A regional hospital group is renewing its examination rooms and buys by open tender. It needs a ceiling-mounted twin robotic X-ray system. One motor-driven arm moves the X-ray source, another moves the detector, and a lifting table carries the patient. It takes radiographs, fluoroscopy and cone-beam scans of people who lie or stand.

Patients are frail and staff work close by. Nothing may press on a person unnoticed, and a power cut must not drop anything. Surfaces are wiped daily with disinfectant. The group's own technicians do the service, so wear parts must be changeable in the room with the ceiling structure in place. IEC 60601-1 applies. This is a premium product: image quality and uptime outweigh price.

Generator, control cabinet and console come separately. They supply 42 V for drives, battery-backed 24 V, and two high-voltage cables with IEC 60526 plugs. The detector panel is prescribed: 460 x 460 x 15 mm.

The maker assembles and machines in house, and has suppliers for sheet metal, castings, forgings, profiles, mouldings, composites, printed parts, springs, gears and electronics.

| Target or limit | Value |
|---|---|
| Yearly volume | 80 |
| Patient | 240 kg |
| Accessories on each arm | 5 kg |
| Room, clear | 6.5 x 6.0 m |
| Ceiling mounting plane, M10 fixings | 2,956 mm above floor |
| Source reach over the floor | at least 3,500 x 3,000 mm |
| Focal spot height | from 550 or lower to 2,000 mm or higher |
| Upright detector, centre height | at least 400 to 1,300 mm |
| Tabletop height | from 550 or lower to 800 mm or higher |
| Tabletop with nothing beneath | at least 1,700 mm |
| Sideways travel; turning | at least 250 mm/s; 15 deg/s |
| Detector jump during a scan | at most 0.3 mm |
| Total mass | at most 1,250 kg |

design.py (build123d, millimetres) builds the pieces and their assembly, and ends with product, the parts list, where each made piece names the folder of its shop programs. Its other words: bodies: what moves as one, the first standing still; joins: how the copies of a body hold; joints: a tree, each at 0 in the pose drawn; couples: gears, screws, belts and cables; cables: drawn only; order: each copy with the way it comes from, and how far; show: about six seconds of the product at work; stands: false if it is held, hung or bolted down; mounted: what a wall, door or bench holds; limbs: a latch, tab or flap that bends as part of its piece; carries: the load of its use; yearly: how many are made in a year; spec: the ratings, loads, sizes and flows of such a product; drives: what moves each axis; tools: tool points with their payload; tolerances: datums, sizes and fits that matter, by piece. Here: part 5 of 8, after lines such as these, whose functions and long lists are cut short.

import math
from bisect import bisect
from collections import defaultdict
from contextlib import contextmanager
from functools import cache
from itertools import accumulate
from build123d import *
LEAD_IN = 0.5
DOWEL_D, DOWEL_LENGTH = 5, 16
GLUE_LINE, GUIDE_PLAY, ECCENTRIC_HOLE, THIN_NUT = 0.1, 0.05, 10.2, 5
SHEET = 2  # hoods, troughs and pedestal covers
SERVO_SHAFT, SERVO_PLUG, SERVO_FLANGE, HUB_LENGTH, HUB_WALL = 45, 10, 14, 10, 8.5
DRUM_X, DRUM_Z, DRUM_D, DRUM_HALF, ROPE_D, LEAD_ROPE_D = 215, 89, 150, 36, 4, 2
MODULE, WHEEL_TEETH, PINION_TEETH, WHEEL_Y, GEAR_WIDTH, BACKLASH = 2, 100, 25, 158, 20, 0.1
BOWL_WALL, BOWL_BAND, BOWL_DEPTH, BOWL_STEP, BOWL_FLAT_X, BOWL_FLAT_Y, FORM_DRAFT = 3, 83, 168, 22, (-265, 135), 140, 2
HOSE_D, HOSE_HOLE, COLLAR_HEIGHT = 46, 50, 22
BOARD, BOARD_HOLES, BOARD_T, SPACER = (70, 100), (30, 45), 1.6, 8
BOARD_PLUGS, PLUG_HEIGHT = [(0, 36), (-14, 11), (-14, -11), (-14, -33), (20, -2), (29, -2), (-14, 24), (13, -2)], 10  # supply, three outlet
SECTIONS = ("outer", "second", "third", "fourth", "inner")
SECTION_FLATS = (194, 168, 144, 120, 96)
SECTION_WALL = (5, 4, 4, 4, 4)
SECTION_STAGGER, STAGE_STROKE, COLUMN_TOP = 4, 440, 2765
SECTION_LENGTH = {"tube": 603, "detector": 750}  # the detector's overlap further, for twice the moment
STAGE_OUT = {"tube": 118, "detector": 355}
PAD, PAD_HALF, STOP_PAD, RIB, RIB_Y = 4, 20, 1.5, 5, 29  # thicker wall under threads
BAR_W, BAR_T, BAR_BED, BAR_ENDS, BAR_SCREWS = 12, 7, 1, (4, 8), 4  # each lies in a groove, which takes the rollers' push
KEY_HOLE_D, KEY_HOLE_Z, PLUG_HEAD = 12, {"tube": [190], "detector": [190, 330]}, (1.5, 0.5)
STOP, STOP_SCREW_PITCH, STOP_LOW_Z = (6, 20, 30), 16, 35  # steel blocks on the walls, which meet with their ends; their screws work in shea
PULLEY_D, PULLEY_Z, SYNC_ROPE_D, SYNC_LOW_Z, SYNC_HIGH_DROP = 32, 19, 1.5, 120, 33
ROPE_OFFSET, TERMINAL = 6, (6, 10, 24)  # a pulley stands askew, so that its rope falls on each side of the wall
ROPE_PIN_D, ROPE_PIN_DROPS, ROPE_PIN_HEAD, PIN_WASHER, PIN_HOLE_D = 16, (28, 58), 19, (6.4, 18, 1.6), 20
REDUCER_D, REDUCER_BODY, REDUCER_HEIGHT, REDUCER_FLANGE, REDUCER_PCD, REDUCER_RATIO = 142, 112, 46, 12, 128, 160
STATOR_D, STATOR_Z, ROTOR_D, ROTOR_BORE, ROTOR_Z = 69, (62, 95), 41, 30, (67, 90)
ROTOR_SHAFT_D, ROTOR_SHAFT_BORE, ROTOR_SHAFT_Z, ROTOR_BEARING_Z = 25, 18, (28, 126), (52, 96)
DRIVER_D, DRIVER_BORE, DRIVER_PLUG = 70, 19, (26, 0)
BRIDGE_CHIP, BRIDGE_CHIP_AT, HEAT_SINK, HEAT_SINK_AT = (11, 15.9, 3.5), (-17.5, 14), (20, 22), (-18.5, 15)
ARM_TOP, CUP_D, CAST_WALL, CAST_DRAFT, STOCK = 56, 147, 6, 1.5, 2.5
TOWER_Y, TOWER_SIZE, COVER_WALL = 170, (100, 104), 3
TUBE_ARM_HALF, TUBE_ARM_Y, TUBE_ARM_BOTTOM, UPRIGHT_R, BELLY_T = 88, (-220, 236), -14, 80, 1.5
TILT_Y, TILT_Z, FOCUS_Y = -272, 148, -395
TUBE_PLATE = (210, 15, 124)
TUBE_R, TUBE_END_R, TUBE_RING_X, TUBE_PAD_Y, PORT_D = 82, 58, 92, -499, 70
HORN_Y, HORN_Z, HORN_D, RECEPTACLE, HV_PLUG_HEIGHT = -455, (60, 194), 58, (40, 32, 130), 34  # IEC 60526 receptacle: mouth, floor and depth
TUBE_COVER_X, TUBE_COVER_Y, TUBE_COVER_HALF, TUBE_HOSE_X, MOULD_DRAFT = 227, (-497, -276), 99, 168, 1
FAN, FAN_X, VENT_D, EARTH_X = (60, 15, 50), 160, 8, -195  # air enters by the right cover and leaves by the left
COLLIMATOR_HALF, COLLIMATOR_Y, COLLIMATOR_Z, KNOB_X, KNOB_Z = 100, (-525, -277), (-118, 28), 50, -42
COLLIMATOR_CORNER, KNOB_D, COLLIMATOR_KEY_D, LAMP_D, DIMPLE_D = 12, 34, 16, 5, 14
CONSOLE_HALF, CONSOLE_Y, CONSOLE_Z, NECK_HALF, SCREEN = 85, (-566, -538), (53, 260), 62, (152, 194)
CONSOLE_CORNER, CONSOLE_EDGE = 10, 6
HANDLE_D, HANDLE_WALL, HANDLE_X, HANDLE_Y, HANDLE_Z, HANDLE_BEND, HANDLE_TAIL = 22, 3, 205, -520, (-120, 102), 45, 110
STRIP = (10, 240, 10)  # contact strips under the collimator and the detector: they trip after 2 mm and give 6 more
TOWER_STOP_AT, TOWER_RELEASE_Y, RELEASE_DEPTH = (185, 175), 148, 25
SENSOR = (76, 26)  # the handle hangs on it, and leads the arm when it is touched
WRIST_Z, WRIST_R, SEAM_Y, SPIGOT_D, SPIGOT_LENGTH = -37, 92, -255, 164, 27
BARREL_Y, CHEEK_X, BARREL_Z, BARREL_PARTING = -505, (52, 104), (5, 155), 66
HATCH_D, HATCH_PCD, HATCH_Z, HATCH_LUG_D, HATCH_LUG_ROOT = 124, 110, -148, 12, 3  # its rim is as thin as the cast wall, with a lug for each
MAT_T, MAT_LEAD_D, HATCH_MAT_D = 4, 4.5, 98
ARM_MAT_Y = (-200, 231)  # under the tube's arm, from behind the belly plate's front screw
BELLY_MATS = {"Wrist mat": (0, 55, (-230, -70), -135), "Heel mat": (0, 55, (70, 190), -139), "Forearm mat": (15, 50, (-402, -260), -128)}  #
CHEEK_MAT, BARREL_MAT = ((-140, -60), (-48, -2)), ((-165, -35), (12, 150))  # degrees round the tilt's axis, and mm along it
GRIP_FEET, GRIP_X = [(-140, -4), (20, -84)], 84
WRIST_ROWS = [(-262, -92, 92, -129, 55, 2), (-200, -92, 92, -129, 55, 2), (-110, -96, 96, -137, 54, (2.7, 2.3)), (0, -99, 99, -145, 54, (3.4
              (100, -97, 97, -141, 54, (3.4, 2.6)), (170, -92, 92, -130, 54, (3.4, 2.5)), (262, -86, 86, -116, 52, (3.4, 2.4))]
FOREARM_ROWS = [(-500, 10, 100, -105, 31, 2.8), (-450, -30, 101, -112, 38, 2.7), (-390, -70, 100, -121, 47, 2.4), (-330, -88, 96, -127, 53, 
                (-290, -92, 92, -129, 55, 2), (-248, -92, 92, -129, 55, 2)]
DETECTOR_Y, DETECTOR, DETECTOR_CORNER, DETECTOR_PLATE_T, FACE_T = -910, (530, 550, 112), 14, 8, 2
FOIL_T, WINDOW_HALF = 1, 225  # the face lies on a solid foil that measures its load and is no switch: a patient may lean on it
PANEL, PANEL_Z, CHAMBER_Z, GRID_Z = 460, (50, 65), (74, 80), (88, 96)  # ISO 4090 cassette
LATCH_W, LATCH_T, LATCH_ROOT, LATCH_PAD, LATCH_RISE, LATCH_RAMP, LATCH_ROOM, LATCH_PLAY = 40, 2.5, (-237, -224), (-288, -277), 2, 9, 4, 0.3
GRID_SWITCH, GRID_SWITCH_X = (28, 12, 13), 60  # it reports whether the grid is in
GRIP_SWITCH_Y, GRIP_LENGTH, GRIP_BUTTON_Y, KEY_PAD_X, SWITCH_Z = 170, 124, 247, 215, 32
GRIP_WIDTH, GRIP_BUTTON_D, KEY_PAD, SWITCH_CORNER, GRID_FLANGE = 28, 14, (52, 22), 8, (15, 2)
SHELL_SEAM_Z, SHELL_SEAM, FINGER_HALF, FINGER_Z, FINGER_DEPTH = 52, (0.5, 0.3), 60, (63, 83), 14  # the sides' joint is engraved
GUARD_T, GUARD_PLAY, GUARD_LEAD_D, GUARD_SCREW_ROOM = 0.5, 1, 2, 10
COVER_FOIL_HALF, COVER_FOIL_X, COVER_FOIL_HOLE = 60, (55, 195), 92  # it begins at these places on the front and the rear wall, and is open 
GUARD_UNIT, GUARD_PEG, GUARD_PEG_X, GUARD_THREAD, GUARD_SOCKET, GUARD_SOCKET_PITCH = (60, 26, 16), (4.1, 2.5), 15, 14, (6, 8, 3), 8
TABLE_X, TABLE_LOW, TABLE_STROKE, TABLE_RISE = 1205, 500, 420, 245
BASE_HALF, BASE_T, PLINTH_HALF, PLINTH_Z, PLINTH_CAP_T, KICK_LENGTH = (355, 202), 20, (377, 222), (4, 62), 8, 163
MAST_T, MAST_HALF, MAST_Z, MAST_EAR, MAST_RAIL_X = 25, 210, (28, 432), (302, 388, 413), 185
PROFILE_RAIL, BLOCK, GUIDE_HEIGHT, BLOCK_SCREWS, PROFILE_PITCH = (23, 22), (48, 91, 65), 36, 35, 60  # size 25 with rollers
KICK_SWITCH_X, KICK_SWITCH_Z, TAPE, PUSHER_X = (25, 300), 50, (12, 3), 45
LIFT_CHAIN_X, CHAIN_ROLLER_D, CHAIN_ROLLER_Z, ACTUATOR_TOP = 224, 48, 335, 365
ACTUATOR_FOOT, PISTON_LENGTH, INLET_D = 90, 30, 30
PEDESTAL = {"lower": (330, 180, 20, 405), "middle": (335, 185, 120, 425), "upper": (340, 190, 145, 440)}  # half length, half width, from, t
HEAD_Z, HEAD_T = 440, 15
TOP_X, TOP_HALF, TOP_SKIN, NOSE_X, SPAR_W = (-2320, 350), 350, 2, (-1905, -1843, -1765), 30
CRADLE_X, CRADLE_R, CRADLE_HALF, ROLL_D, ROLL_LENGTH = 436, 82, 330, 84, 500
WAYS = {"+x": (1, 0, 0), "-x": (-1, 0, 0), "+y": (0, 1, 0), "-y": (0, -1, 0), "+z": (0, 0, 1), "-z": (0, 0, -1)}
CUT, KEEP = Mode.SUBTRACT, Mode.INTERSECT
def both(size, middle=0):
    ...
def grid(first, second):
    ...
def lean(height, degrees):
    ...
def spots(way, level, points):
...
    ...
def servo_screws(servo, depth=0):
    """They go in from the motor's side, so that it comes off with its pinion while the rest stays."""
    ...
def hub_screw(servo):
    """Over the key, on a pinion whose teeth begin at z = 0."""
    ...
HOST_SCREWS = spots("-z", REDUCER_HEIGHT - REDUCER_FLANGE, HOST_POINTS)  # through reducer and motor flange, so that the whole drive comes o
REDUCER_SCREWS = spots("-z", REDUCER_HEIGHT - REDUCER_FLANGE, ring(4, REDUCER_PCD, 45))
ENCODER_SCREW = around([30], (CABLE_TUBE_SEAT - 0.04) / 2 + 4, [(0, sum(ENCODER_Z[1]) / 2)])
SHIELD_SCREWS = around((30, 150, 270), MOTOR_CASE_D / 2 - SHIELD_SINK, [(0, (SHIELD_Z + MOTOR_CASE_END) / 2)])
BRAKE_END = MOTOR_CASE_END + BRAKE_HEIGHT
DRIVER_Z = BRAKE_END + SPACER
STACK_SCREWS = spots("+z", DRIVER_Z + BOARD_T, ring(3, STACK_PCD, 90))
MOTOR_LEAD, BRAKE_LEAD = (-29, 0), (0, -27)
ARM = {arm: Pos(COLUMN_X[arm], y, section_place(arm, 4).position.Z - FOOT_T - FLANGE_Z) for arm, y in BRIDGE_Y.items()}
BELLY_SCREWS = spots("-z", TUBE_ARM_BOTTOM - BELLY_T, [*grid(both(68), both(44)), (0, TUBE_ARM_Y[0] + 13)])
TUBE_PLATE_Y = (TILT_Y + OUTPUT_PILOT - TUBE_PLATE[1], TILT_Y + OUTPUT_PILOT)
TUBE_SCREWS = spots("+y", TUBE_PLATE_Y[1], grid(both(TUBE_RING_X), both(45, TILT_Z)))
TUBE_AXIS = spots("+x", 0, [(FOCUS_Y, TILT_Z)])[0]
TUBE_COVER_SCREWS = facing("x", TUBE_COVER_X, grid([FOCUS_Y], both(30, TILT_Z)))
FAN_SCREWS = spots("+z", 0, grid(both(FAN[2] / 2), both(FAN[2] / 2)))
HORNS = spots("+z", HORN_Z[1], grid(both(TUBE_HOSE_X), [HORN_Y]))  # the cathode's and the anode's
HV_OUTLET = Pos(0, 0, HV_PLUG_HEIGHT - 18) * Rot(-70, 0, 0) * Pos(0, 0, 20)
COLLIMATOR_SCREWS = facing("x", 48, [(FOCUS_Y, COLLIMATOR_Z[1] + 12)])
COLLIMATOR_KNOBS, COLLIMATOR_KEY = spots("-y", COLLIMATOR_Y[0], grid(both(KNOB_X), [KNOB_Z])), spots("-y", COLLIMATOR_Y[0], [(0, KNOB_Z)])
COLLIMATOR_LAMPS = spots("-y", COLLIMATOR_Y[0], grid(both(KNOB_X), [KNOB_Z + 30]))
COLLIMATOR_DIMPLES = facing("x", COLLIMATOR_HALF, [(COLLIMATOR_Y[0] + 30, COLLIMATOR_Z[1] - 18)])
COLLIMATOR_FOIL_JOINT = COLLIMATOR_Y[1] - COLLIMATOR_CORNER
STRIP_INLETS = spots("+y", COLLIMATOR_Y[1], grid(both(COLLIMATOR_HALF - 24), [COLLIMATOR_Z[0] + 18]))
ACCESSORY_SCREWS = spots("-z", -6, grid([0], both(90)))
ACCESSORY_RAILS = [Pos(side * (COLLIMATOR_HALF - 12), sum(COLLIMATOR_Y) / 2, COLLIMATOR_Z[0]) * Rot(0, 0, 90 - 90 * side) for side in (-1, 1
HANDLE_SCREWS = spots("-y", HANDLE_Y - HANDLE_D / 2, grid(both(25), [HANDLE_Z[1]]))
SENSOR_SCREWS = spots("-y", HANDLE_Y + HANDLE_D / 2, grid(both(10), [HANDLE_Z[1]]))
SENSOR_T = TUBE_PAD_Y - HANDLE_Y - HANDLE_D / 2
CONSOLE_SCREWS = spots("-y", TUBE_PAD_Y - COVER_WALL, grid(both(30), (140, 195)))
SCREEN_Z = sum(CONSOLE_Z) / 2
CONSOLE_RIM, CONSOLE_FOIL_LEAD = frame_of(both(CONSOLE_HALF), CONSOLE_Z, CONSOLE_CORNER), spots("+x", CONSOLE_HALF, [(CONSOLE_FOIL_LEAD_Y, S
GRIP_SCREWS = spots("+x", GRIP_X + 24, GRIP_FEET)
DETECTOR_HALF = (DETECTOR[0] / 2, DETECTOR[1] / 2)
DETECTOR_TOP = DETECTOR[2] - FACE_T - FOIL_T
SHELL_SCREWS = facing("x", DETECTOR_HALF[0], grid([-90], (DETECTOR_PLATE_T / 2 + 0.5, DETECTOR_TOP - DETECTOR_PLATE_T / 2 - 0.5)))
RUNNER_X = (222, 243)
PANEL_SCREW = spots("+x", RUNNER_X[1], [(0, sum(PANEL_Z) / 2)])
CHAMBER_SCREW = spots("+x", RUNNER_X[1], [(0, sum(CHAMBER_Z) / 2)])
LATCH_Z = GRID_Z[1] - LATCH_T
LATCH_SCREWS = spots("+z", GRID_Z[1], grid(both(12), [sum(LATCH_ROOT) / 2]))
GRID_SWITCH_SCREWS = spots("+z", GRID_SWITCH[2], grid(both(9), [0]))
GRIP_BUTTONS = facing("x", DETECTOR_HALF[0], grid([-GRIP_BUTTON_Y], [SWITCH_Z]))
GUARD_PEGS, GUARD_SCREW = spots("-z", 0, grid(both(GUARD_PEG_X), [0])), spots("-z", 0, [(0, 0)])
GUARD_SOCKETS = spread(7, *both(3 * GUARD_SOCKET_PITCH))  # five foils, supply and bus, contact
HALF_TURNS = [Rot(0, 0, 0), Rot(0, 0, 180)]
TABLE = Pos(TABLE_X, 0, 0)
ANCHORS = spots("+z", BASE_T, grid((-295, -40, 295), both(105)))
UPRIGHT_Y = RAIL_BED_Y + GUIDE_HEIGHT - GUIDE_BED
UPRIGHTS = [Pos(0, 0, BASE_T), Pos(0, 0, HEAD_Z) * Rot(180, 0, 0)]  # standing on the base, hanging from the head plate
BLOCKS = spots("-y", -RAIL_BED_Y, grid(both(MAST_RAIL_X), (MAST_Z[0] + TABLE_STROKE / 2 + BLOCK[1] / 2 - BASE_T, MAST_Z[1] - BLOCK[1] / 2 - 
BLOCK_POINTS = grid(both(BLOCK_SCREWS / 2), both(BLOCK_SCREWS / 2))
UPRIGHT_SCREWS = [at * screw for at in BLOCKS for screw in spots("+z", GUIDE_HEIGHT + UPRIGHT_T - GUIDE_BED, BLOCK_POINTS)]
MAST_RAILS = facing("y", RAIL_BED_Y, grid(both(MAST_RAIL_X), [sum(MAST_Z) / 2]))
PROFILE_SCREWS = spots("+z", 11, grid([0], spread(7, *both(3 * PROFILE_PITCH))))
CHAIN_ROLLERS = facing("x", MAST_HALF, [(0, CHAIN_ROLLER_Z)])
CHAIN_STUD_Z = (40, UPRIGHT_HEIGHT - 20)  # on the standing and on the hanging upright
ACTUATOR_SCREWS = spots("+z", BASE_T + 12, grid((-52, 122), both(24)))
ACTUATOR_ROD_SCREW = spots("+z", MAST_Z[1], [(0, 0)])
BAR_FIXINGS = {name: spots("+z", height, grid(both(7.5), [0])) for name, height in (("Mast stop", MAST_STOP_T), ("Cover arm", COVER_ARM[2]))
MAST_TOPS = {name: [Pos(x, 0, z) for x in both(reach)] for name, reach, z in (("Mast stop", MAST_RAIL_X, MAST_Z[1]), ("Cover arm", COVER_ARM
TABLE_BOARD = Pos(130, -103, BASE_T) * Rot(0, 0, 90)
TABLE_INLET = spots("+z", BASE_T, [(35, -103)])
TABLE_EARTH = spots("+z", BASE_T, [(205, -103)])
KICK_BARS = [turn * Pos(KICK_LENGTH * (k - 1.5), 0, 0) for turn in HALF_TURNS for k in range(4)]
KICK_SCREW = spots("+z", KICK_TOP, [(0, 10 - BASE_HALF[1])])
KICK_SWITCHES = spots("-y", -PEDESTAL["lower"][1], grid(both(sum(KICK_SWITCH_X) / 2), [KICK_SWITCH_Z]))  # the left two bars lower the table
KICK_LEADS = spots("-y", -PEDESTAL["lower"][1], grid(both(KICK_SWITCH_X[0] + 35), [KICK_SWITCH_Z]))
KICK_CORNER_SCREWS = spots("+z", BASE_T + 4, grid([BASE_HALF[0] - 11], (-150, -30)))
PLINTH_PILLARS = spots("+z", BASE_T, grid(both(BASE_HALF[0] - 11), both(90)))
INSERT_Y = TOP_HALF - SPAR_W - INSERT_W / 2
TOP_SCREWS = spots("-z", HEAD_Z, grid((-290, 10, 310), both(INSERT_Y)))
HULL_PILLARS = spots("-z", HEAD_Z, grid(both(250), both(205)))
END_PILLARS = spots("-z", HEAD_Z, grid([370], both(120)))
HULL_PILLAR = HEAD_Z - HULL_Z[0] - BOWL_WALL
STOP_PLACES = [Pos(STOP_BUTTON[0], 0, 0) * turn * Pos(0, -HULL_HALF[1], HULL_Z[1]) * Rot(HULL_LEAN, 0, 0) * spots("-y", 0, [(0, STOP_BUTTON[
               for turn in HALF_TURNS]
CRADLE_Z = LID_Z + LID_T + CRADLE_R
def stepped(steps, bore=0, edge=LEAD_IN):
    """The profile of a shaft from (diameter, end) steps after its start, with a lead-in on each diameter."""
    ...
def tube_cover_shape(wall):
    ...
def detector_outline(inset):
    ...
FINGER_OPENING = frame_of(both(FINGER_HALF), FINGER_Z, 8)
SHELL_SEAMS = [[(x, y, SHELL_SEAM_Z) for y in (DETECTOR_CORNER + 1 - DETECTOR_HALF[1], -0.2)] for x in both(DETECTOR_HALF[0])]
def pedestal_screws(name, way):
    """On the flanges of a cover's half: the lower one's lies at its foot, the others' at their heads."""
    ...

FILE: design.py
@cache
def make_tube_housing():
    """Lead-lined and filled with oil, with pads for plate, console and covers, the port, a high-voltage receptacle at each end, and an earth terminal."""
    neck, end, foot = 135, TUBE_COVER_X - COVER_WALL, HORN_Z[0] - HORN_Z[1]
    mouth, floor, depth = RECEPTACLE
    with BuildPart() as part:
        turned([(0, -end), (44, -end), (44, -205), (TUBE_END_R, -205), (TUBE_END_R, -neck), (TUBE_R, 15 - neck), (TUBE_R, neck - 15), (TUBE_END_R, neck), (TUBE_END_R, 205), (44, 205), (44, end), (0, end)], at=TUBE_AXIS)
        for x in both(TUBE_RING_X):
            block(both(12, x), (FOCUS_Y, TUBE_PLATE_Y[0]), both(58, TILT_Z))
        block(both(36), (TUBE_PAD_Y, FOCUS_Y), (HANDLE_Z[1] - 14, TILT_Z + 55))
        turned(sleeve(0, PORT_D, (COLLIMATOR_Z[1], TILT_Z)), at=Pos(0, FOCUS_Y, 0))
        for at in HORNS:
            turned([(0, foot), (HORN_D / 2 - 10, foot), (HORN_D / 2, foot + 25), (HORN_D / 2, 0), (0, 0)], at=at)
        posts(spots("+z", TILT_Z, [(EARTH_X, FOCUS_Y)]), 8, TUBE_END_R + 6)
        turned([(0, -190), (50, -190), (50, -neck + 5), (74, 20 - neck), (74, neck - 20), (50, neck - 5), (50, 190), (0, 190)], CUT, TUBE_AXIS)
        for at in HORNS:
            turned(sleeve(0, mouth + 4, (foot + 25, 0)), at=at)
            turned([(0, -depth), (floor / 2, -depth), (mouth / 2, -20), (mouth / 2, 0), (0, 0)], CUT, at)
        holes(spots("-z", COLLIMATOR_Z[1], [(0, FOCUS_Y)]), 36, 52)
        holes(deeper(TUBE_SCREWS, TUBE_PLATE[1]), 8, 18)
        holes(deeper(TUBE_COVER_SCREWS, COVER_WALL), 4, 10)
        holes(deeper(SENSOR_SCREWS, SENSOR_T), 6, 14)
        holes(deeper(CONSOLE_SCREWS, COVER_WALL), 5, 12)
        holes(deeper(COLLIMATOR_SCREWS, 48 - PORT_D / 2), 6, 12, above=1)
    return part.part


@cache
def make_high_voltage_plug():
    """Its ring nut is drawn as a thread on the plug."""
    mouth, floor, depth = RECEPTACLE
    with BuildPart() as part:
        turned([(0, 1 - depth), (floor / 2 - 0.3, 1 - depth), (mouth / 2 - 0.3, -20), (mouth / 2 - 0.3, -12), (mouth / 2, -12), (mouth / 2, 0), (mouth / 2 + 5, 0), (mouth / 2 + 5, 8),
                (17, 8), (17, HV_PLUG_HEIGHT, 10), (0, HV_PLUG_HEIGHT)])
        turned(sleeve(0, 18, (-20, 0)), at=HV_OUTLET)
    return part.part


@cache
def make_handle_sensor():
    with BuildPart() as part:
        block(both(SENSOR[0] / 2), (TUBE_PAD_Y - SENSOR_T - 4, TUBE_PAD_Y), both(SENSOR[1] / 2, HANDLE_Z[1]))
        holes(spots("+x", SENSOR[0] / 2, [(HANDLE_Y, HANDLE_Z[1])]), HANDLE_D, SENSOR[0])
        block(both(18), (HANDLE_Y, TUBE_PAD_Y - SENSOR_T), both(SENSOR[1], HANDLE_Z[1]), mode=CUT)
        sunk(SENSOR_SCREWS, 6, SENSOR_T)
        holes(deeper(HANDLE_SCREWS, HANDLE_D), 6, SENSOR_T - 1, above=2)
    return part.part


@cache
def make_contact_strip():
    with BuildPart() as part:
        prism("y", both(STRIP[1] / 2), mirrored([(STRIP[0] / 2, 0), (STRIP[0] / 2, STRIP[2], 2)]))
    return part.part


@cache
def make_contact_foil():
    with BuildPart() as part:
        prism("z", (DETECTOR_TOP, DETECTOR_TOP + FOIL_T), outline(detector_outline(SHEET + 0.3), frame_of(both(WINDOW_HALF), both(WINDOW_HALF), 10)))
    return part.part


@cache
def make_belly_mat(name):
    x, half, y, _ = BELLY_MATS[name]
    rows, ends = (FOREARM_ROWS, {}) if name == "Forearm mat" else (WRIST_ROWS, {"end": (70, "dome")})
    with BuildPart() as part:
        add(along_y(rows, -MAT_T - GLUE_LINE, **ends))
        block(both(half, x), y, (HATCH_Z - 2 * MAT_T, WRIST_Z - 20), 12, KEEP)
        add(along_y(rows, -GLUE_LINE, **ends), mode=CUT)
    return part.part


def round_mat(angles, seat):
    """It follows a profile of (radius, z) round the z axis."""
    with BuildPart() as part:
        profile = [(r + GLUE_LINE, z) for r, z in seat] + [(r + GLUE_LINE + MAT_T, z) for r, z in seat[::-1]]
        revolve(Rot(0, 0, angles[0]) * (Plane.XZ * outline(profile)), Axis.Z, angles[1] - angles[0])
    return part.part


@cache
def make_cheek_mat():
    return round_mat(CHEEK_MAT[0], [(WRIST_R, z) for z in CHEEK_MAT[1]])


@cache
def make_barrel_mat():
    angles, (near, far) = BARREL_MAT
    return round_mat(angles, [(WRIST_R - lean(abs(z - BARREL_PARTING), CAST_DRAFT), z) for z in (near, BARREL_PARTING, far)])


@cache
def make_tube_arm_mat():
    """It lies under the belly plate, and leaves its screws free."""
    half, (front, back), level = TUBE_ARM_HALF - 5, ARM_MAT_Y, TUBE_ARM_BOTTOM - BELLY_T
    with BuildPart() as part:
        prism("z", (level - MAT_T, level), [(-half, front, 9), (half, front, 9), (half, back, 40), (-half, back, 40)])
        holes(BELLY_SCREWS, GUARD_SCREW_ROOM, 0, above=MAT_T)
    return part.part


@cache
def make_cover_foil():
    (front, back), (near, far) = TUBE_COVER_Y, COVER_FOIL_X
    with BuildPart() as part:
        add(tube_cover_shape(COVER_WALL + GLUE_LINE))
        add(tube_cover_shape(COVER_WALL + GLUE_LINE + GUARD_T), mode=CUT)
        prism("z", both(COVER_FOIL_HALF, TILT_Z), [(near, front), (TUBE_COVER_X, front), (TUBE_COVER_X, back), (far, back), (far, FOCUS_Y), (near, FOCUS_Y)], KEEP)
        holes([TUBE_AXIS * Pos(0, 0, TUBE_COVER_X)], COVER_FOIL_HOLE, 2 * COVER_WALL)
    return part.part


def grown(corners, by):
    """A rounded rectangle that is so much larger all round."""
    (x0, y0, radius), _, (x1, y1, _), _ = corners
    return frame_of((x0 - by, x1 + by), (y0 - by, y1 + by), radius + by)


def foil_round(walls):
    return outline(grown(walls, GLUE_LINE + GUARD_T), grown(walls, GLUE_LINE))


def wall_foil(walls, y, z):
    """A foil round upright walls, between these y; it ends just short of their lower edge."""
    prism("z", (z[0] + GUARD_PLAY, z[1]), foil_round(walls))
    block(both(DETECTOR[0]), y, z, mode=KEEP)


COLLIMATOR_WALLS = frame_of(both(COLLIMATOR_HALF), COLLIMATOR_Y, COLLIMATOR_CORNER)
GRID_FRONT = frame_of(both(PANEL / 2 + GRID_FLANGE[0]), (GRID_Z[0] - GRID_FLANGE[1], GRID_Z[1] + GRID_FLANGE[1]), 3)

@cache
def make_console_foil():
    with BuildPart() as part:
        prism("y", (CONSOLE_Y[0], CONSOLE_Y[1] - CONSOLE_EDGE), foil_round(CONSOLE_RIM))
    return part.part


@cache
def make_collimator_front_foil():
    with BuildPart() as part:
        wall_foil(COLLIMATOR_WALLS, (COLLIMATOR_Y[0] - GUARD_PLAY, COLLIMATOR_FOIL_JOINT - GUARD_PLAY), COLLIMATOR_Z)
        for places, diameter in ((COLLIMATOR_KNOBS, KNOB_D), (COLLIMATOR_KEY, COLLIMATOR_KEY_D), (COLLIMATOR_LAMPS, LAMP_D), (COLLIMATOR_DIMPLES, DIMPLE_D)):
            holes(places, diameter + 2 * GUARD_PLAY, 0, above=1)
    return part.part


@cache
def make_collimator_rear_foil():
    with BuildPart() as part:
        wall_foil(COLLIMATOR_WALLS, (COLLIMATOR_FOIL_JOINT, COLLIMATOR_Y[1] + GUARD_PLAY), COLLIMATOR_Z)
        holes(STRIP_INLETS, MAT_LEAD_D, 0, above=1)
    return part.part


@cache
def make_detector_foil(front):
    x, y = (half + GUARD_PLAY for half in DETECTOR_HALF)
    with BuildPart() as part:
        wall_foil(detector_outline(0), (-y, -GUARD_PLAY / 2), (0, DETECTOR[2]))
        holes(SHELL_SCREWS, GUARD_SCREW_ROOM, 0, above=1)
        holes(GRIP_BUTTONS, GRIP_BUTTON_D + 2 * GUARD_PLAY, 0, above=1)
        prism("x", both(x), grown(frame_of(both(GRIP_LENGTH / 2, -GRIP_SWITCH_Y), both(GRIP_WIDTH / 2, SWITCH_Z), SWITCH_CORNER), GUARD_PLAY), CUT)
        block(both(x), (SHELL_SEAMS[0][0][1], 0), both(SHELL_SEAM[0] / 2, SHELL_SEAM_Z), mode=CUT)
        if front:
            for opening in (GRID_FRONT, FINGER_OPENING, *[frame_of(both(KEY_PAD[0] / 2, middle), both(KEY_PAD[1] / 2, SWITCH_Z), SWITCH_CORNER) for middle in both(KEY_PAD_X)]):
                prism("y", (-y, SHEET - y), grown(opening, GUARD_PLAY), CUT)
            block(both(FINGER_HALF + GUARD_PLAY), (-y, SHEET - y), (sum(FINGER_Z) / 2, GRID_Z[0]), mode=CUT)  # for the grid's handle
    return part.part


@cache
def make_proximity_unit():
    length, width, height = GUARD_UNIT
    with BuildPart() as part:
        block(both(length / 2), both(width / 2), (0, height), 2)
        posts(GUARD_PEGS, *GUARD_PEG)
        chamfer(part.edges().group_by(Axis.Z)[0], LEAD_IN)
        for x in GUARD_SOCKETS:
            block(both(GUARD_SOCKET[0] / 2, x), both(GUARD_SOCKET[1] / 2), (height, height + GUARD_SOCKET[2]))
        holes(GUARD_SCREW, 4, GUARD_THREAD)
    return part.part


@cache
def make_tube_envelope():
    with BuildPart() as part:
        turned([(8, -190), (30, -190), (44, -110), (64, -60), (64, 50), (27, 70), (27, 190), (8, 190), (8, 187), (24, 187), (24, 68), (61, 48), (61, -59), (41, -109), (27, -187), (8, -187)], at=TUBE_AXIS)
    return part.part


@cache
def make_tube_anode():
    with BuildPart() as part:
        turned([(0, -4), (30, -4), (52, 2), (52, 12), (7, 12), (7, 60), (21, 64), (21, 170), (8, 170), (8, 190), (0, 190)], at=TUBE_AXIS)
    return part.part


@cache
def make_tube_cathode():
    with BuildPart() as part:
        turned([(0, -190), (8, -190), (8, -120), (17, -120), (17, -50), (0, -50)], at=TUBE_AXIS)
        block((-50, -42), both(12, FOCUS_Y), (TILT_Z - 52, TILT_Z + 12))
        posts(spots("+x", -42, [(FOCUS_Y, TILT_Z - 41)]), 22, 24)
    return part.part


@cache
def make_collimator():
    top, centre = COLLIMATOR_Z[1], Pos(0, FOCUS_Y, 0)
    with BuildPart() as part:
        prism("z", COLLIMATOR_Z, COLLIMATOR_WALLS)
        block(both(COLLIMATOR_HALF - 4), (COLLIMATOR_Y[0] + 4, COLLIMATOR_Y[1] - 4), (COLLIMATOR_Z[0] + 10, top - 5), 8, CUT)
        turned(sleeve(PORT_D + 0.1, 96, (top, top + 34)), at=centre)
        holes(spots("+z", top, [(0, FOCUS_Y)]), 40, 5)
        block(both(70), both(70, FOCUS_Y), (COLLIMATOR_Z[0], COLLIMATOR_Z[0] + 8), 6, CUT)
        clear(COLLIMATOR_SCREWS, 6, 15, above=1)
        holes(COLLIMATOR_DIMPLES, DIMPLE_D, 2)
        holes(COLLIMATOR_LAMPS, LAMP_D, 1)
        block(both(14, -30), (COLLIMATOR_Y[0] + 2, COLLIMATOR_Y[0] + 16), (COLLIMATOR_Z[0] - 12, COLLIMATOR_Z[0]), 3)  # the tape measure's tab
        holes([rail * Pos(-3, 0, 0) * at for rail in ACCESSORY_RAILS for at in deeper(ACCESSORY_SCREWS, 6)], 4, 9)
    return part.part


@cache
def make_collimator_blades():
    with BuildPart() as part:
        for side in both(1):
            block((side * 45, side * (COLLIMATOR_HALF - 4)), both(80, FOCUS_Y), (-60, -56))
            block(both(COLLIMATOR_HALF - 4), (FOCUS_Y + side * 45, FOCUS_Y + side * 100), (-64, -60))
    return part.part


@cache
def make_fan():
    z = (-COVER_WALL - FAN[1], -COVER_WALL)
    with BuildPart() as part:
        block(both(FAN[0] / 2), both(FAN[0] / 2), z, 4)
        turned(sleeve(26, FAN[0] - 3, z), CUT)
        for turn in range(0, 180, 45):
            prism("z", (z[0] + 2, z[1] - 2), Rot(0, 0, turn) * outline(frame_of(both(FAN[0] / 2 - 1), both(0.8))))
        holes(deeper(FAN_SCREWS, COVER_WALL), 4, FAN[1])
    return part.part


@cache
def make_knob(diameter, height):
    with BuildPart() as part:
        turned([(0, 0), (diameter / 2, 0), (diameter / 2 - 1, height, height / 4), (0, height)])
    return part.part


@cache
def make_screen():
    with BuildPart() as part:
        prism("y", (CONSOLE_Y[0], CONSOLE_Y[0] + 8), frame_of(both(SCREEN[0] / 2), both(SCREEN[1] / 2, SCREEN_Z), 3))
    return part.part


@cache
def make_handle_plug():
    ribs = HANDLE_D / 2 - HANDLE_WALL + 0.02  # they fold over in the tube, and are drawn plain
    with BuildPart() as part:
        turned([(0, -14), (ribs - 0.5, -14), (ribs, -12), (ribs, 0), (HANDLE_D / 2, 0), (HANDLE_D / 2, 6, 5), (0, 6)])
    return part.part


@cache
def make_wrist_grip():
    (y0, z0), (y1, z1) = GRIP_FEET
    span = math.hypot(y1 - y0, z1 - z0)
    across = Location(Plane((GRIP_X, y0, z0), (0, y1 - y0, z1 - z0), (0, z1 - z0, y0 - y1)))
    with BuildPart() as part:
        path = across * rounded_path([(0, 0), (0, 52, 28), (span, 52, 28), (span, 0)], False)
        sweep(Plane((GRIP_X, y0, z0), z_dir=(1, 0, 0)) * Face(circle((0, 0), 24)), path)
        clear(GRIP_SCREWS, 6, 24)
        holes(GRIP_SCREWS, 11, 0, above=45)
    return part.part


def cassette(z, screws, thread):
    with BuildPart() as part:
        block(both(PANEL / 2), both(PANEL / 2), z, 4)
        holes(cassette_threads(screws), thread, 10)
    return part.part


def cassette_threads(screws):
    return [turn * at for turn in HALF_TURNS for at in deeper(screws, RUNNER_X[1] - PANEL / 2)]


@cache
def make_flat_panel():
    return cassette(PANEL_Z, PANEL_SCREW, 4)


@cache
def make_exposure_chamber():
    return cassette(CHAMBER_Z, CHAMBER_SCREW, 3)


@cache
def make_scatter_grid():
    front = -DETECTOR_HALF[1]
    with BuildPart() as part:
        block(both(PANEL / 2), (front, PANEL / 2), GRID_Z)
        prism("y", (front - 3, front), GRID_FRONT)
        block(both(50), (front - 14, front), (GRID_Z[0] - 5, GRID_Z[1] + 2), 2)
        block(both(LATCH_W / 2 + LATCH_PLAY), (front - 14, LATCH_ROOT[1] + LATCH_PLAY), (LATCH_Z, GRID_Z[1] + 2), mode=CUT)
        block(both(LATCH_W / 2 + LATCH_PLAY), (front - 14, LATCH_ROOT[0]), (LATCH_Z - LATCH_ROOM, LATCH_Z), mode=CUT)
        holes(deeper(LATCH_SCREWS, LATCH_T), 3, LATCH_Z - GRID_Z[0])
    return part.part


@cache
def make_grid_switch():
    with BuildPart() as part:
        block(both(GRID_SWITCH[0] / 2), both(GRID_SWITCH[1] / 2), (0, GRID_SWITCH[2]), 1)
        clear(GRID_SWITCH_SCREWS, 3, GRID_SWITCH[2])
    return part.part


@cache
def make_finger_shell():
    back = SHEET - DETECTOR_HALF[1]
    with BuildPart() as part:
        prism("y", (back, back + FINGER_DEPTH), frame_of(both(FINGER_HALF + 4), (FINGER_Z[0] - 4, FINGER_Z[1] + 3), 10))
        prism("y", (back, back + FINGER_DEPTH - 2), FINGER_OPENING, CUT)
    return part.part


@cache
def make_grip_switch():
    with BuildPart() as part:
        block(both(GRIP_LENGTH / 2), both(GRIP_WIDTH / 2), (0, 7), SWITCH_CORNER)
        fillet(part.edges().group_by(Axis.Z)[-1], 4)
    return part.part


@cache
def make_key_pad():
    with BuildPart() as part:
        block(both(KEY_PAD[0] / 2), both(KEY_PAD[1] / 2), (0, 0.6), SWITCH_CORNER)
        posts(spots("+z", 0, grid(both(15), [0])), 14, 2.5)
    return part.part


@cache
def make_profile_rail():
    half, height = PROFILE_RAIL[0] / 2, PROFILE_RAIL[1]
    with BuildPart() as part:
        prism("y", both((MAST_Z[1] - MAST_Z[0]) / 2), rail_section(half, height))
        clear(PROFILE_SCREWS, 6, 11)
        holes(PROFILE_SCREWS, 11, 0, above=height)
    return part.part


def rail_section(half, height):
    return mirrored([(half, 0), (half, 9), (half - 2.5, 12), (half - 2.5, 15), (half, 18), (half, height)])


@cache
def make_rail_block():
    with BuildPart() as part:
        block(both(BLOCK[0] / 2), both(BLOCK[2] / 2), (6, GUIDE_HEIGHT))
        block(both(BLOCK[0] / 2 - 1), both(BLOCK[1] / 2), (6, GUIDE_HEIGHT - 1))
        prism("y", both(BLOCK[1] / 2), rail_section(PROFILE_RAIL[0] / 2 + 0.03, PROFILE_RAIL[1] + 0.03), CUT)
        holes(spots("+z", GUIDE_HEIGHT, BLOCK_POINTS), 6, 12)
    return part.part


@cache
def make_actuator():
    with BuildPart() as part:
        block((-62, 132), both(34), (BASE_T, BASE_T + 12), 5)
        block((-36, 112), both(34), (BASE_T + 12, BASE_T + 65), 15)
        posts(spots("+z", BASE_T, [(0, 0)]), 64, ACTUATOR_TOP - BASE_T - 15)
        posts(spots("+z", BASE_T, [(78, 0)]), 66, 215)
        turned(sleeve(0, 36.06, (ACTUATOR_FOOT, ACTUATOR_TOP)), CUT)
        turned(sleeve(0, 44.06, (ACTUATOR_FOOT, ACTUATOR_FOOT + PISTON_LENGTH + TABLE_STROKE / 2)), CUT)
        clear(ACTUATOR_SCREWS, 8, 12)
    return part.part


@cache
def make_actuator_rod():
    with BuildPart() as part:
        turned(stepped([ACTUATOR_FOOT, (44, ACTUATOR_FOOT + PISTON_LENGTH), (36, ACTUATOR_TOP)]))
        holes(spots("+z", ACTUATOR_TOP, [(0, 0)]), 8, 20)
    return part.part


@cache
def make_tape_switch():
    with BuildPart() as part:
        block(both((KICK_SWITCH_X[1] - KICK_SWITCH_X[0]) / 2), both(TAPE[0] / 2), (0, TAPE[1]))
    return part.part


@cache
def make_button_nut():
    with BuildPart() as part:
        turned([(r, z - BOWL_WALL) for r, z in ((11, -6), (13.5, -6), (13.5, -1), (12.2, 0), (11, 0))])
    return part.part


@cache
def make_stop_button():
    with BuildPart() as part:
        turned([(0, -38), (11, -38), (11, 0), (15, 0), (15, 4), (9, 4), (9, 10), (19, 11), (19, 19, 6), (0, 21)])
    return part.part


@cache
def make_release_button():
    """Its collar stands round the button, so that nothing presses it by chance."""
    with BuildPart() as part:
        turned([(0, -RELEASE_DEPTH), (11, -RELEASE_DEPTH), (11, 0), (14.5, 0), (14.5, 9, 1), (11.5, 9), (11.5, 4), (0, 4)])
    return part.part


# ---------------------------------------------------------------- ways to assemble

PLACES, BODIES, STEPS = defaultdict(list), defaultdict(list, frame=[]), [[]]
JOINS, JOINTS, LIMBS, COUPLES, DRIVES, CABLES, MOUNTED, SCREWS = [], [], [], [], [], [], [], {}
STANDARDS = {"Cap": "ISO4762", "Sunk": "ISO10642", "Button": "ISO7380", "Set": "ISO4026"}
HERE, EARTH, FIBRE = Location(), "#8fb02c plastic", "#e07b1a plastic"


def numbers(vector):
    return [round(v, 4) + 0.0 for v in vector]


def toward(at, way):
    return numbers((at * Pos(WAYS[way])).position - at.position)


def step(copies, way, travel):
    STEPS[-1].append({"put": copies, "from": way, "travel": travel})


def join(how, host, *copies):
    JOINS.extend([copy, host, how] for copy in copies)


class Link:
    """A body, and the frame in which its pieces are placed. Ways are those of the piece's own frame."""

    def __init__(self, body, frame=HERE):
        self.body, self.frame = body, frame

    def __mul__(self, at):
        return Link(self.body, self.frame * at)

    def place(self, name, at=HERE):
        PLACES[name].append(self.frame * at)
        BODIES[self.body].append(f"{name}-{len(PLACES[name])}")
        return BODIES[self.body][-1]

    def unit(self, copies, way, travel):
        step(copies, toward(self.frame, way), travel)
        return copies

    def put(self, name, way="+z", travel=30, at=HERE):
        return (self * at).unit([self.place(name, at)], way, travel)[0]

    def each(self, name, places, travel, way="+z"):
        ways = defaultdict(list)
        for at in places:
            ways[tuple(toward(self.frame * at, way))].append(self.place(name, at))
        for way, copies in ways.items():
            step(copies, list(way), travel)
        return [copy for copies in ways.values() for copy in copies]

    def screws(self, kind, thread, length, places, travel=3):
        name = f"{kind} screw M{thread}x{length}"
        SCREWS[name] = {"bought": f"{STANDARDS[kind]} M{thread}x{length}"}
        return self.each(name, places, length + travel)

    @contextmanager
    def aside(self, name, way, travel):
        """What is put inside is built on the bench, and then brought as one."""
        STEPS.append([])
        yield
        steps, name = STEPS.pop(), f"{name} {sum(map(len, PLACES.values()))}"
        STEPS[-1].append({"group": name, "steps": steps})
        step(["@" + name], toward(self.frame, way), travel)

    def joint(self, name, kind, on, way, span=None):
        JOINTS.append({"name": name, "type": kind, "on": on.body, "moves": self.body, "at": numbers(self.frame.position), "axis": toward(self.frame, way), **({"range": list(span)} if span else {})})

    def follows(self, drive, ratio, on, kind="hinge", way="+z", **how):
        span = [ratio * end for j in JOINTS if j["name"] == drive for end in j.get("range", ())] if kind == "slide" else None
        self.joint(self.body, kind, on, way, how.pop("span", span))
        COUPLES.append({"follows": self.body, "drive": drive, "ratio": round(ratio, 5), **how})

    def via(self, *points):
        """Points of a cable; a fourth number is the radius of its bend there."""
        return [(self.body, (self.frame * Pos(*p[:3])).position, *p[3:]) for p in points]


def drive(name, by, rated, peak, speed):
    DRIVES.append({"joint": name, "by": by, "rated": rated, "peak": peak, "speed": speed, "brake": True})


def lay(diameter, points, finish="black rubber"):
    """A cable in straight runs, with bends of four diameters where there is room."""
    ways = [(b[1] - a[1]).normalized() for a, b in zip(points, points[1:])]
    room = [(b[1] - a[1]).length * (0.95 if k in (0, len(ways) - 1) else 0.49) for k, (a, b) in enumerate(zip(points, points[1:]))]
    through = [(*points[0][:2], ways[0])]
    for k, (body, corner, *radius) in enumerate(points[1:-1]):
        reach = min((radius or [4 * diameter])[0] * math.tan(math.radians(ways[k].get_angle(ways[k + 1])) / 2), *room[k:k + 2])
        through += [(body, corner - ways[k] * reach, ways[k]), (body, corner + ways[k + 1] * reach, ways[k + 1])] if reach > 0.1 else [(body, corner, ways[k])]
    CABLES.append({"d": diameter, "finish": finish, "through": [[body, numbers(p), numbers(way)] for body, p, way in [*through, (*points[-1][:2], ways[-1])]]})


def hang(points):
    """A two-part corrugated hose, which closes round its cables; straight between its first two points and its last two. Where it hangs free, its points ride on the nearest bodies."""
    last = len(points) - 1
    ways = [points[1][1] - points[0][1] if k < 2 else points[-1][1] - points[-2][1] if k > last - 2 else points[k + 1][1] - points[k - 1][1] for k in range(last + 1)]
    CABLES.append({"d": HOSE_D, "finish": "#8e9092 plastic", "through": [[body, numbers(p), numbers(way.normalized())] for (body, p), way in zip(points, ways)]})


def beside(points, side):
    """The same way, one lane aside."""
    ways, side, out = [(b[1] - a[1]).normalized() for a, b in zip(points, points[1:])], Vector(side), []
    for (body, p, *radius), a, b in zip(points, ways[:1] + ways, ways + ways[-1:]):
        share = side.dot(b) / (1 + a.dot(b))
        out.append((body, p + side - a * share, *radius))
        side -= (a + b) * share
    return out


def fit_board(link, length):
    link.each("Spacer", deeper(BOARD_SCREWS, SPACER + BOARD_T), 10)
    link.put("Interface board", at=Pos(0, 0, SPACER))
    link.screws("Cap", 3, length, BOARD_SCREWS)
    return link


def plug(board, number, height, aside=0):
    """A cable's way out of one of an interface board's plugs."""
    x, y = BOARD_PLUGS[number]
    return board.via((x, y + aside, SPACER + PLUG_HEIGHT), (x, y + aside, height))


def fit_earth(link, places, *way):
    """A terminal on bare metal, and the wire that reaches it from a cable's earth core."""
    link.each("Earth terminal", places, 8)
    lay(2.5, [point for points in way for point in points] + (link * places[0]).via((0, 0, 22), (0, 0, 6)), EARTH)


def fit_gland(link):
    link.put("Hose gland", "+z", 12)
    link.put("Gland nut", "-z", 8)


def fit_button(link, name="Stop button"):
    link.put(name, "+z", 45)
    link.put("Button nut", "-z", 40)


def fit_bearing(name, inner, outer, at, way, travel):
    return (inner * at).unit([inner.place(f"Inner ring {name}", at), outer.place(f"Outer ring {name}", at)], way, travel)


def fit_eccentrics(link, name, places, grip):
    link.each(name, places, grip + 12)
    link.each("Thin nut M10", [at * Rot(180, 0, 0) for at in deeper(places, grip)], 15)

# ---------------------------------------------------------------- the table, assembled

def fit_table():
    base, mast, top = Link("frame", TABLE), Link("table mast", TABLE * Pos(0, 0, TABLE_RISE / 2)), Link("table top", TABLE * Pos(0, 0, TABLE_RISE))

    def fit_upright(link, plate, studs):
        join("weld", plate, link.put("Upright"))
        link.each("Rail block", BLOCKS, 20, "-z")
        link.screws("Cap", 6, 20, UPRIGHT_SCREWS)
        link.each("Chain anchor", spots("+y", -UPRIGHT_Y, grid(both(LIFT_CHAIN_X), [studs])), 15)

    def fit_bars(name, length):
        for bar in MAST_TOPS[name]:
            mast.put(name, at=bar)
            (mast * bar).screws("Sunk", 5, length, BAR_FIXINGS[name])

    plate = base.put("Base plate")
    MOUNTED.extend([plate, *base.each("Anchor stud", deeper(ANCHORS, -20), 45)])
    base.each("Nut M12", ANCHORS, 25)
    fit_upright(base * UPRIGHTS[0], plate, CHAIN_STUD_Z[0])
    board = fit_board(base * TABLE_BOARD, 16)
    fit_earth(base, TABLE_EARTH, plug(board, 0, 44, -3))
    join("press", plate, *base.each("Cord grip", TABLE_INLET, 20))
    actuator = base.unit([base.place("Table actuator"), mast.place("Table actuator rod")], "+z", 420)
    base.screws("Cap", 8, 20, ACTUATOR_SCREWS)
    with mast.aside("mast", "+z", 400):
        mast.put("Mast plate")
        mast.each("Profile rail", MAST_RAILS, 20)
        mast.screws("Cap", 6, 20, [rail * at for rail in MAST_RAILS for at in PROFILE_SCREWS])
        mast.each("Chain roller", CHAIN_ROLLERS, 15)
    mast.screws("Sunk", 8, 80, ACTUATOR_ROD_SCREW)
    for turn in HALF_TURNS:
        join("glue", base.put("Lower cover", "-y", 220, turn), *(base * turn).each("Tape switch", KICK_SWITCHES, 10))
        (base * turn).screws("Button", 4, 10, pedestal_screws("lower", "+z"))
    base.each("Kick bar", KICK_BARS, 70)
    base.screws("Button", 4, 10, [bar * at for bar in KICK_BARS for at in KICK_SCREW])
    for name, flip in (("Right kick corner", 1), ("Left kick corner", -1)):
        base.each(name, HALF_TURNS, 70)
        base.screws("Button", 4, 12, [turn * Pos((flip - 1) * at.position.X, 0, 0) * at for turn in HALF_TURNS for at in KICK_CORNER_SCREWS])
    base.each("Short pillar", PLINTH_PILLARS, 12)
    base.put("Plinth cap", "+z", 500)
    base.screws("Sunk", 5, 16, deeper(PLINTH_PILLARS, BASE_T - PLINTH_Z[1] - PLINTH_CAP_T))
    fit_bars("Cover arm", 20)
    for turn in HALF_TURNS:
        mast.put("Middle cover", "-y", 220, turn)
        (mast * turn).screws("Button", 4, 10, pedestal_screws("middle", "+z"))
    with top.aside("table head", "+z", 400):
        fit_upright(top * UPRIGHTS[1], top.put("Head plate"), CHAIN_STUD_Z[1])
    fit_bars("Mast stop", 16)
    for turn in HALF_TURNS:
        top.put("Upper cover", "-y", 380, turn)
        (top * turn).screws("Sunk", 4, 20, pedestal_screws("upper", "+z"))
    top.each("Long pillar", HULL_PILLARS + END_PILLARS, 12)
    with top.aside("tabletop", "+z", 50):
        skin = top.put("Bottom skin")
        spars = top.each("Top spar", [Pos(0, y, 0) for y in both(TOP_HALF - SPAR_W / 2)], 50)
        filling = [*spars, *top.each("Top insert", [Pos(0, y, 0) for y in both(INSERT_Y)], 50), top.put("Root core", travel=50), top.put("Top core", travel=50)]
        nose = top.put("Top nose", travel=50)
        join("glue", skin, nose, *filling)
        join("glue", top.put("Nose skin", "-z"), nose, *spars)
        tongue = top.put("Tongue plate")
        join("glue", tongue, nose, *spars)
        join("glue", top.put("Top skin"), tongue, *filling)
    top.screws("Cap", 8, 40, TOP_SCREWS)
    with top.aside("hull", "-x", 800):
        top.put("Table hull")
        for at in STOP_PLACES:
            fit_button(top * at)
    top.screws("Button", 5, 12, deeper(HULL_PILLARS, -HULL_PILLAR - BOWL_WALL))
    cover = top.put("Table end cover", "+x", 150)
    top.screws("Button", 5, 12, deeper(END_PILLARS, -HULL_PILLAR - BOWL_WALL))
    lid = top.put("End lid")
    cradles = [top.put(name, at=Pos(CRADLE_X, 0, CRADLE_Z)) for name in ("Near roll cradle", "Far roll cradle")]
    join("glue", lid, cover, *cradles)
    roll = top.put("Paper roll", "+y", 120, Pos(CRADLE_X, 0, CRADLE_Z - CRADLE_R + 4 + ROLL_D / 2) * Rot(90, 0, 0))
    JOINS.extend([roll, cradle, "rests"] for cradle in cradles)

    top.joint("table lift", "slide", base, "+z", (-TABLE_RISE, TABLE_STROKE - TABLE_RISE))
    mast.follows("table lift", 0.5, base, "slide", cable=True)
    drive("table lift", actuator, 4800, 5500, 20)  # half of what the mast's weight leaves of the actuator's 10 kN
    r = CHAIN_ROLLER_D / 2  # the two leaf chains are drawn round
    for x in both(LIFT_CHAIN_X):
        over = mast.via((x, -r, CHAIN_ROLLER_Z + r, r), (x, r, CHAIN_ROLLER_Z + r, r))
        lay(7, base.via((x, -r, BASE_T + CHAIN_STUD_Z[0])) + over + top.via((x, r, HEAD_Z - CHAIN_STUD_Z[1])), "blackened steel")
    inlet, inner = TABLE_INLET[0].position, PEDESTAL["lower"][0] - 14
    lay(8, base.via((inlet.X, inlet.Y, 1), (inlet.X, inlet.Y, 80)) + plug(board, 0, 60)[::-1])
    lay(7, plug(board, 1, 70) + base.via((90, -85, 90), (90, -31, 90)))
    front = PEDESTAL["lower"][1]
    for lane, at in zip(both(3), KICK_LEADS):
        x, z = at.position.X, KICK_SWITCH_Z
        lay(3, plug(board, 4, 50, lane) + base.via((x, 30 - front, z + 12), (x, 14 - front, z), (x, -front, z)))
        lay(3, plug(board, 5, 56, lane) + base.via((200, -150, 66 + lane), (inner, -150, z + lane), (inner, front - 25, z + lane), (x, front - 25, z + lane), (x, front - 10, z), (x, front, z)))
    slack = mast.via((-inner, 110, 100), (-inner, -110, 200), (-inner, 110, 300))
    up = top.via((-inner, -60, HEAD_Z - 40), (-inner, -60, HEAD_Z - 2.5), (-358, -60, HEAD_Z - 2.5), (-358, -260, HEAD_Z - 12))
    near, far = ((top * at).via((0, 0, -58), (0, 0, -38)) for at in STOP_PLACES)
    lay(4, plug(board, 6, 52) + base.via((100, -152, 72), (-inner, -152, 72)) + slack + up + near)
    lay(4, near[::-1] + top.via((-360, -250, HEAD_Z - 20), (-360, 250, HEAD_Z - 20)) + far)


# ---------------------------------------------------------------- the arms, assembled

def fit_joint_drive(name, host, output, speed):
    """Frameless motor, brake, encoders and driver behind a strain wave reducer. It is built, wired and tried on the bench, and goes in and out as one."""
    rotor = Link(name + " rotor", host.frame)
    with host.aside("joint drive", "-z", 110):
        housing, stator = host.put("Motor housing"), host.put("Stator", travel=50)
        with rotor.aside("rotor", "+z", 90):
            shaft, magnets = rotor.put("Rotor shaft"), rotor.put("Rotor", travel=65)
            rings = [fit_bearing("6805", rotor, host, Pos(0, 0, z), way, 40) for z, way in zip(ROTOR_BEARING_Z, ("-z", "+z"))]
        shield = host.put("End shield", travel=35)
        host.screws("Sunk", 3, 10, SHIELD_SCREWS)
        _, hub = host.unit([host.place("Brake"), rotor.place("Brake hub")], "+z", 25)
        encoder = rotor.put("Motor encoder ring", travel=10)
        host.each("Spacer", deeper(STACK_SCREWS, SPACER + BOARD_T), 10)
        board = host.put("Driver board", at=Pos(0, 0, DRIVER_Z))
        chip = host.put("Bridge chip", at=Pos(*BRIDGE_CHIP_AT, DRIVER_Z + BOARD_T))
        host.screws("Cap", 3, 30, STACK_SCREWS)
        with host.aside("reducer", "-z", 140):
            _, flexspline, generator = host.unit([host.place("Reducer case"), output.place("Reducer output"), rotor.place("Wave generator")], "-z", 50)
            tube = output.put("Cable tube", travel=40)
        host.screws("Cap", 6, 25, REDUCER_SCREWS)
        output.put("Output encoder ring", travel=10)
        output.screws("Set", 3, 4, ENCODER_SCREW)
        join("glue", chip, host.put("Heat sink", at=Pos(*HEAT_SINK_AT, DRIVER_Z + BOARD_T + BRIDGE_CHIP[2])))
    host.screws("Cap", 6, 35, HOST_SCREWS)
    join("solder", board, chip)
    join("glue", tube, flexspline)
    join("glue", housing, stator)
    join("glue", shaft, magnets, hub, encoder, generator)
    for (inner, outer), seat in zip(rings, (housing, shield)):
        join("press", shaft, inner)
        join("press", seat, outer)
    rotor.follows(name, -REDUCER_RATIO, host, between=[generator, flexspline], unit=True)
    drive(name, [stator, magnets], 165, 250, speed)  # 4.2 A, and 6.4 A for a second, x 0.35 N m/A x 160 x 0.7
    lay(4, host.via((*MOTOR_LEAD, DRIVER_Z), (*MOTOR_LEAD, STATOR_Z[1])))
    lay(2.5, host.via((*BRAKE_LEAD, DRIVER_Z), (*BRAKE_LEAD, BRAKE_END)))
    return host


def to_driver(host, lane=0):
    """From the cable tube's end to the driver's plug."""
    return host.via((0, lane, DRIVER_Z + 34), (*DRIVER_PLUG, DRIVER_Z + 34), (*DRIVER_PLUG, DRIVER_Z + 8))


def fit_column(arm, carriage):
    bodies = [carriage.body, *[f"{arm} stage {k}" for k in (1, 2, 3)], f"{arm} column"]
    names, length = [f"{arm.title()} {name} section" for name in SECTIONS], SECTION_LENGTH[arm]
    sections = [Link(body, section_place(arm, k)) for k, body in enumerate(bodies)]

    def fit_stop(k, number, way, travel):
        place = stop_blocks(k)[number]
        sections[k].put("Stop block", way, travel, place)
        sections[k].screws("Sunk", 6, 10 if k else 12, stop_screws([place], SECTION_WALL[k] + STOP_PAD))

    def fit_section(k):
        link = sections[k]
        copy = link.put(names[k])
        if k > 0:
            for side, name in enumerate(("Column roller", "Eccentric roller")):
                link.each(name, [at for n, at in enumerate(column_rollers(arm, k)) if n // 2 % 2 == side], 12)
        if k < 4:
            link.each(f"{arm.title()} guide bar", [Rot(0, 0, a) * Pos(SECTION_FLATS[k] / 2 - SECTION_WALL[k] + BAR_BED, 0, 0) for a in ROLLER_FACES[k + 1]], length)
            link.screws("Sunk", 4, 10, bar_screws(arm, k))
            fit_stop(k, 1, "+y", length - STOP_Z[1] + STOP[2])
        if k > 0:
            link.each("Stop lug", stop_lug(k), 10)
            link.screws("Sunk", 6, 10, stop_screws(stop_lug(k)))
        if 0 < k < 4:
            link.put("Rope pulley", at=pulley_place(arm, k))
            (link * pulley_place(arm, k)).screws("Sunk", 3, 8, PULLEY_SCREWS)
        if k > 1:
            link.put("Rope tensioner", at=rope_tensioner(arm, k))
            (link * rope_tensioner(arm, k)).screws("Sunk", 4, 10, TERMINAL_SCREW)
        if k < 4:
            join("press", copy, *link.each(f"Access plug {KEY_HOLE_D}", key_holes(arm, k), 8))
        if k == 3:
            join("press", copy, *link.each(f"Access plug {PIN_HOLE_D}", pin_holes(arm), 8))
        if k == 1:
            link.each("Rope anchor", LEAD_ROPE_END[arm], 12)
        return copy

    inner, copy = sections[4], fit_section(4)
    inner.each("Rope anchor", WIRE_END[arm], 12)
    for pin in ROPE_PINS[arm][::-1]:
        inner.put("Rope pin", "+z", SECTION_FLATS[4], pin)
        inner.put("Pin washer", "+z", 10, pin * ROPE_PIN_END)
        inner.screws("Button", 6, 12, deeper([pin * ROPE_PIN_END], -PIN_WASHER[2]))
    join("press", copy, *inner.each("Dowel 4x16", deeper(spots("-z", 0, FOOT_DOWEL_POINTS), DOWEL_LENGTH / 2), 12))
    inner.put("Column foot", "-z")
    inner.screws("Cap", 6, 30, FOOT_SCREWS)
    swivel = fit_joint_drive(f"{arm} swivel", Link(inner.body, ARM[arm]), Link(f"{arm} arm", ARM[arm]), 30)
    for k in (3, 2, 1, 0):
        with sections[k].aside("section", "+z", length):
            fit_section(k)
        fit_stop(k, 0, "-y", STOP_Z[0] + STOP[2])
        if k < 3:
            sections[k].put("Rope terminal", "-y", SYNC_LOW_Z + TERMINAL[2], rope_terminal(k))
            (sections[k] * rope_terminal(k)).screws("Sunk", 4, 10, deeper(TERMINAL_SCREW, -SECTION_WALL[k]))
    carriage.each("Bulkhead", HALF_TURNS, 20, "+x")
    carriage.screws("Cap", 6, 20, COLUMN_SCREWS)

    out = STAGE_OUT[arm]
    inner.joint(f"{arm} lift", "slide", carriage, "+z", (4 * (out - STAGE_STROKE), 4 * out))
    sections[1].follows(f"{arm} drum", math.radians(DRUM_D / 8), carriage, "slide", cable=True, span=(out - STAGE_STROKE, out))
    for k in (2, 3):
        sections[k].follows(f"{arm} lift", k / 4, carriage, "slide", cable=True)
    r = PULLEY_D / 2
    for k in (1, 2, 3):
        x, top = pulley_place(arm, k).position.X, length + PULLEY_Z + r
        outside, inside = (x - ROPE_OFFSET, -ROPE_SIDE), (x + ROPE_OFFSET, ROPE_SIDE)
        start, end = sections[k - 1].via((*outside, SYNC_LOW_Z + TERMINAL[2] / 2)), sections[k + 1].via((*inside, length - SYNC_HIGH_DROP + TERMINAL[2] / 2))
        lay(SYNC_ROPE_D, start + sections[k].via((*outside, top, r), (*inside, top, r)) + end, "stainless steel")
    return sections, swivel


def fit_servo(size, servo, link, shaft, length, way_in):
    hub = shaft * Pos(0, 0, SERVO_SHAFT - GEAR_WIDTH)
    with link.aside("servo", "-z", SERVO_SHAFT + 5):
        motor = link.unit([link.place(f"{size} servo"), shaft.place(f"{size} servo shaft")], "-z", 10)
        pinion = hub.put(f"{size} pinion", travel=35)
        hub.screws("Set", 5, 6, hub_screw(servo))
    link.screws("Cap", servo[4], length, servo_screws(servo), way_in - length)
    return motor, pinion
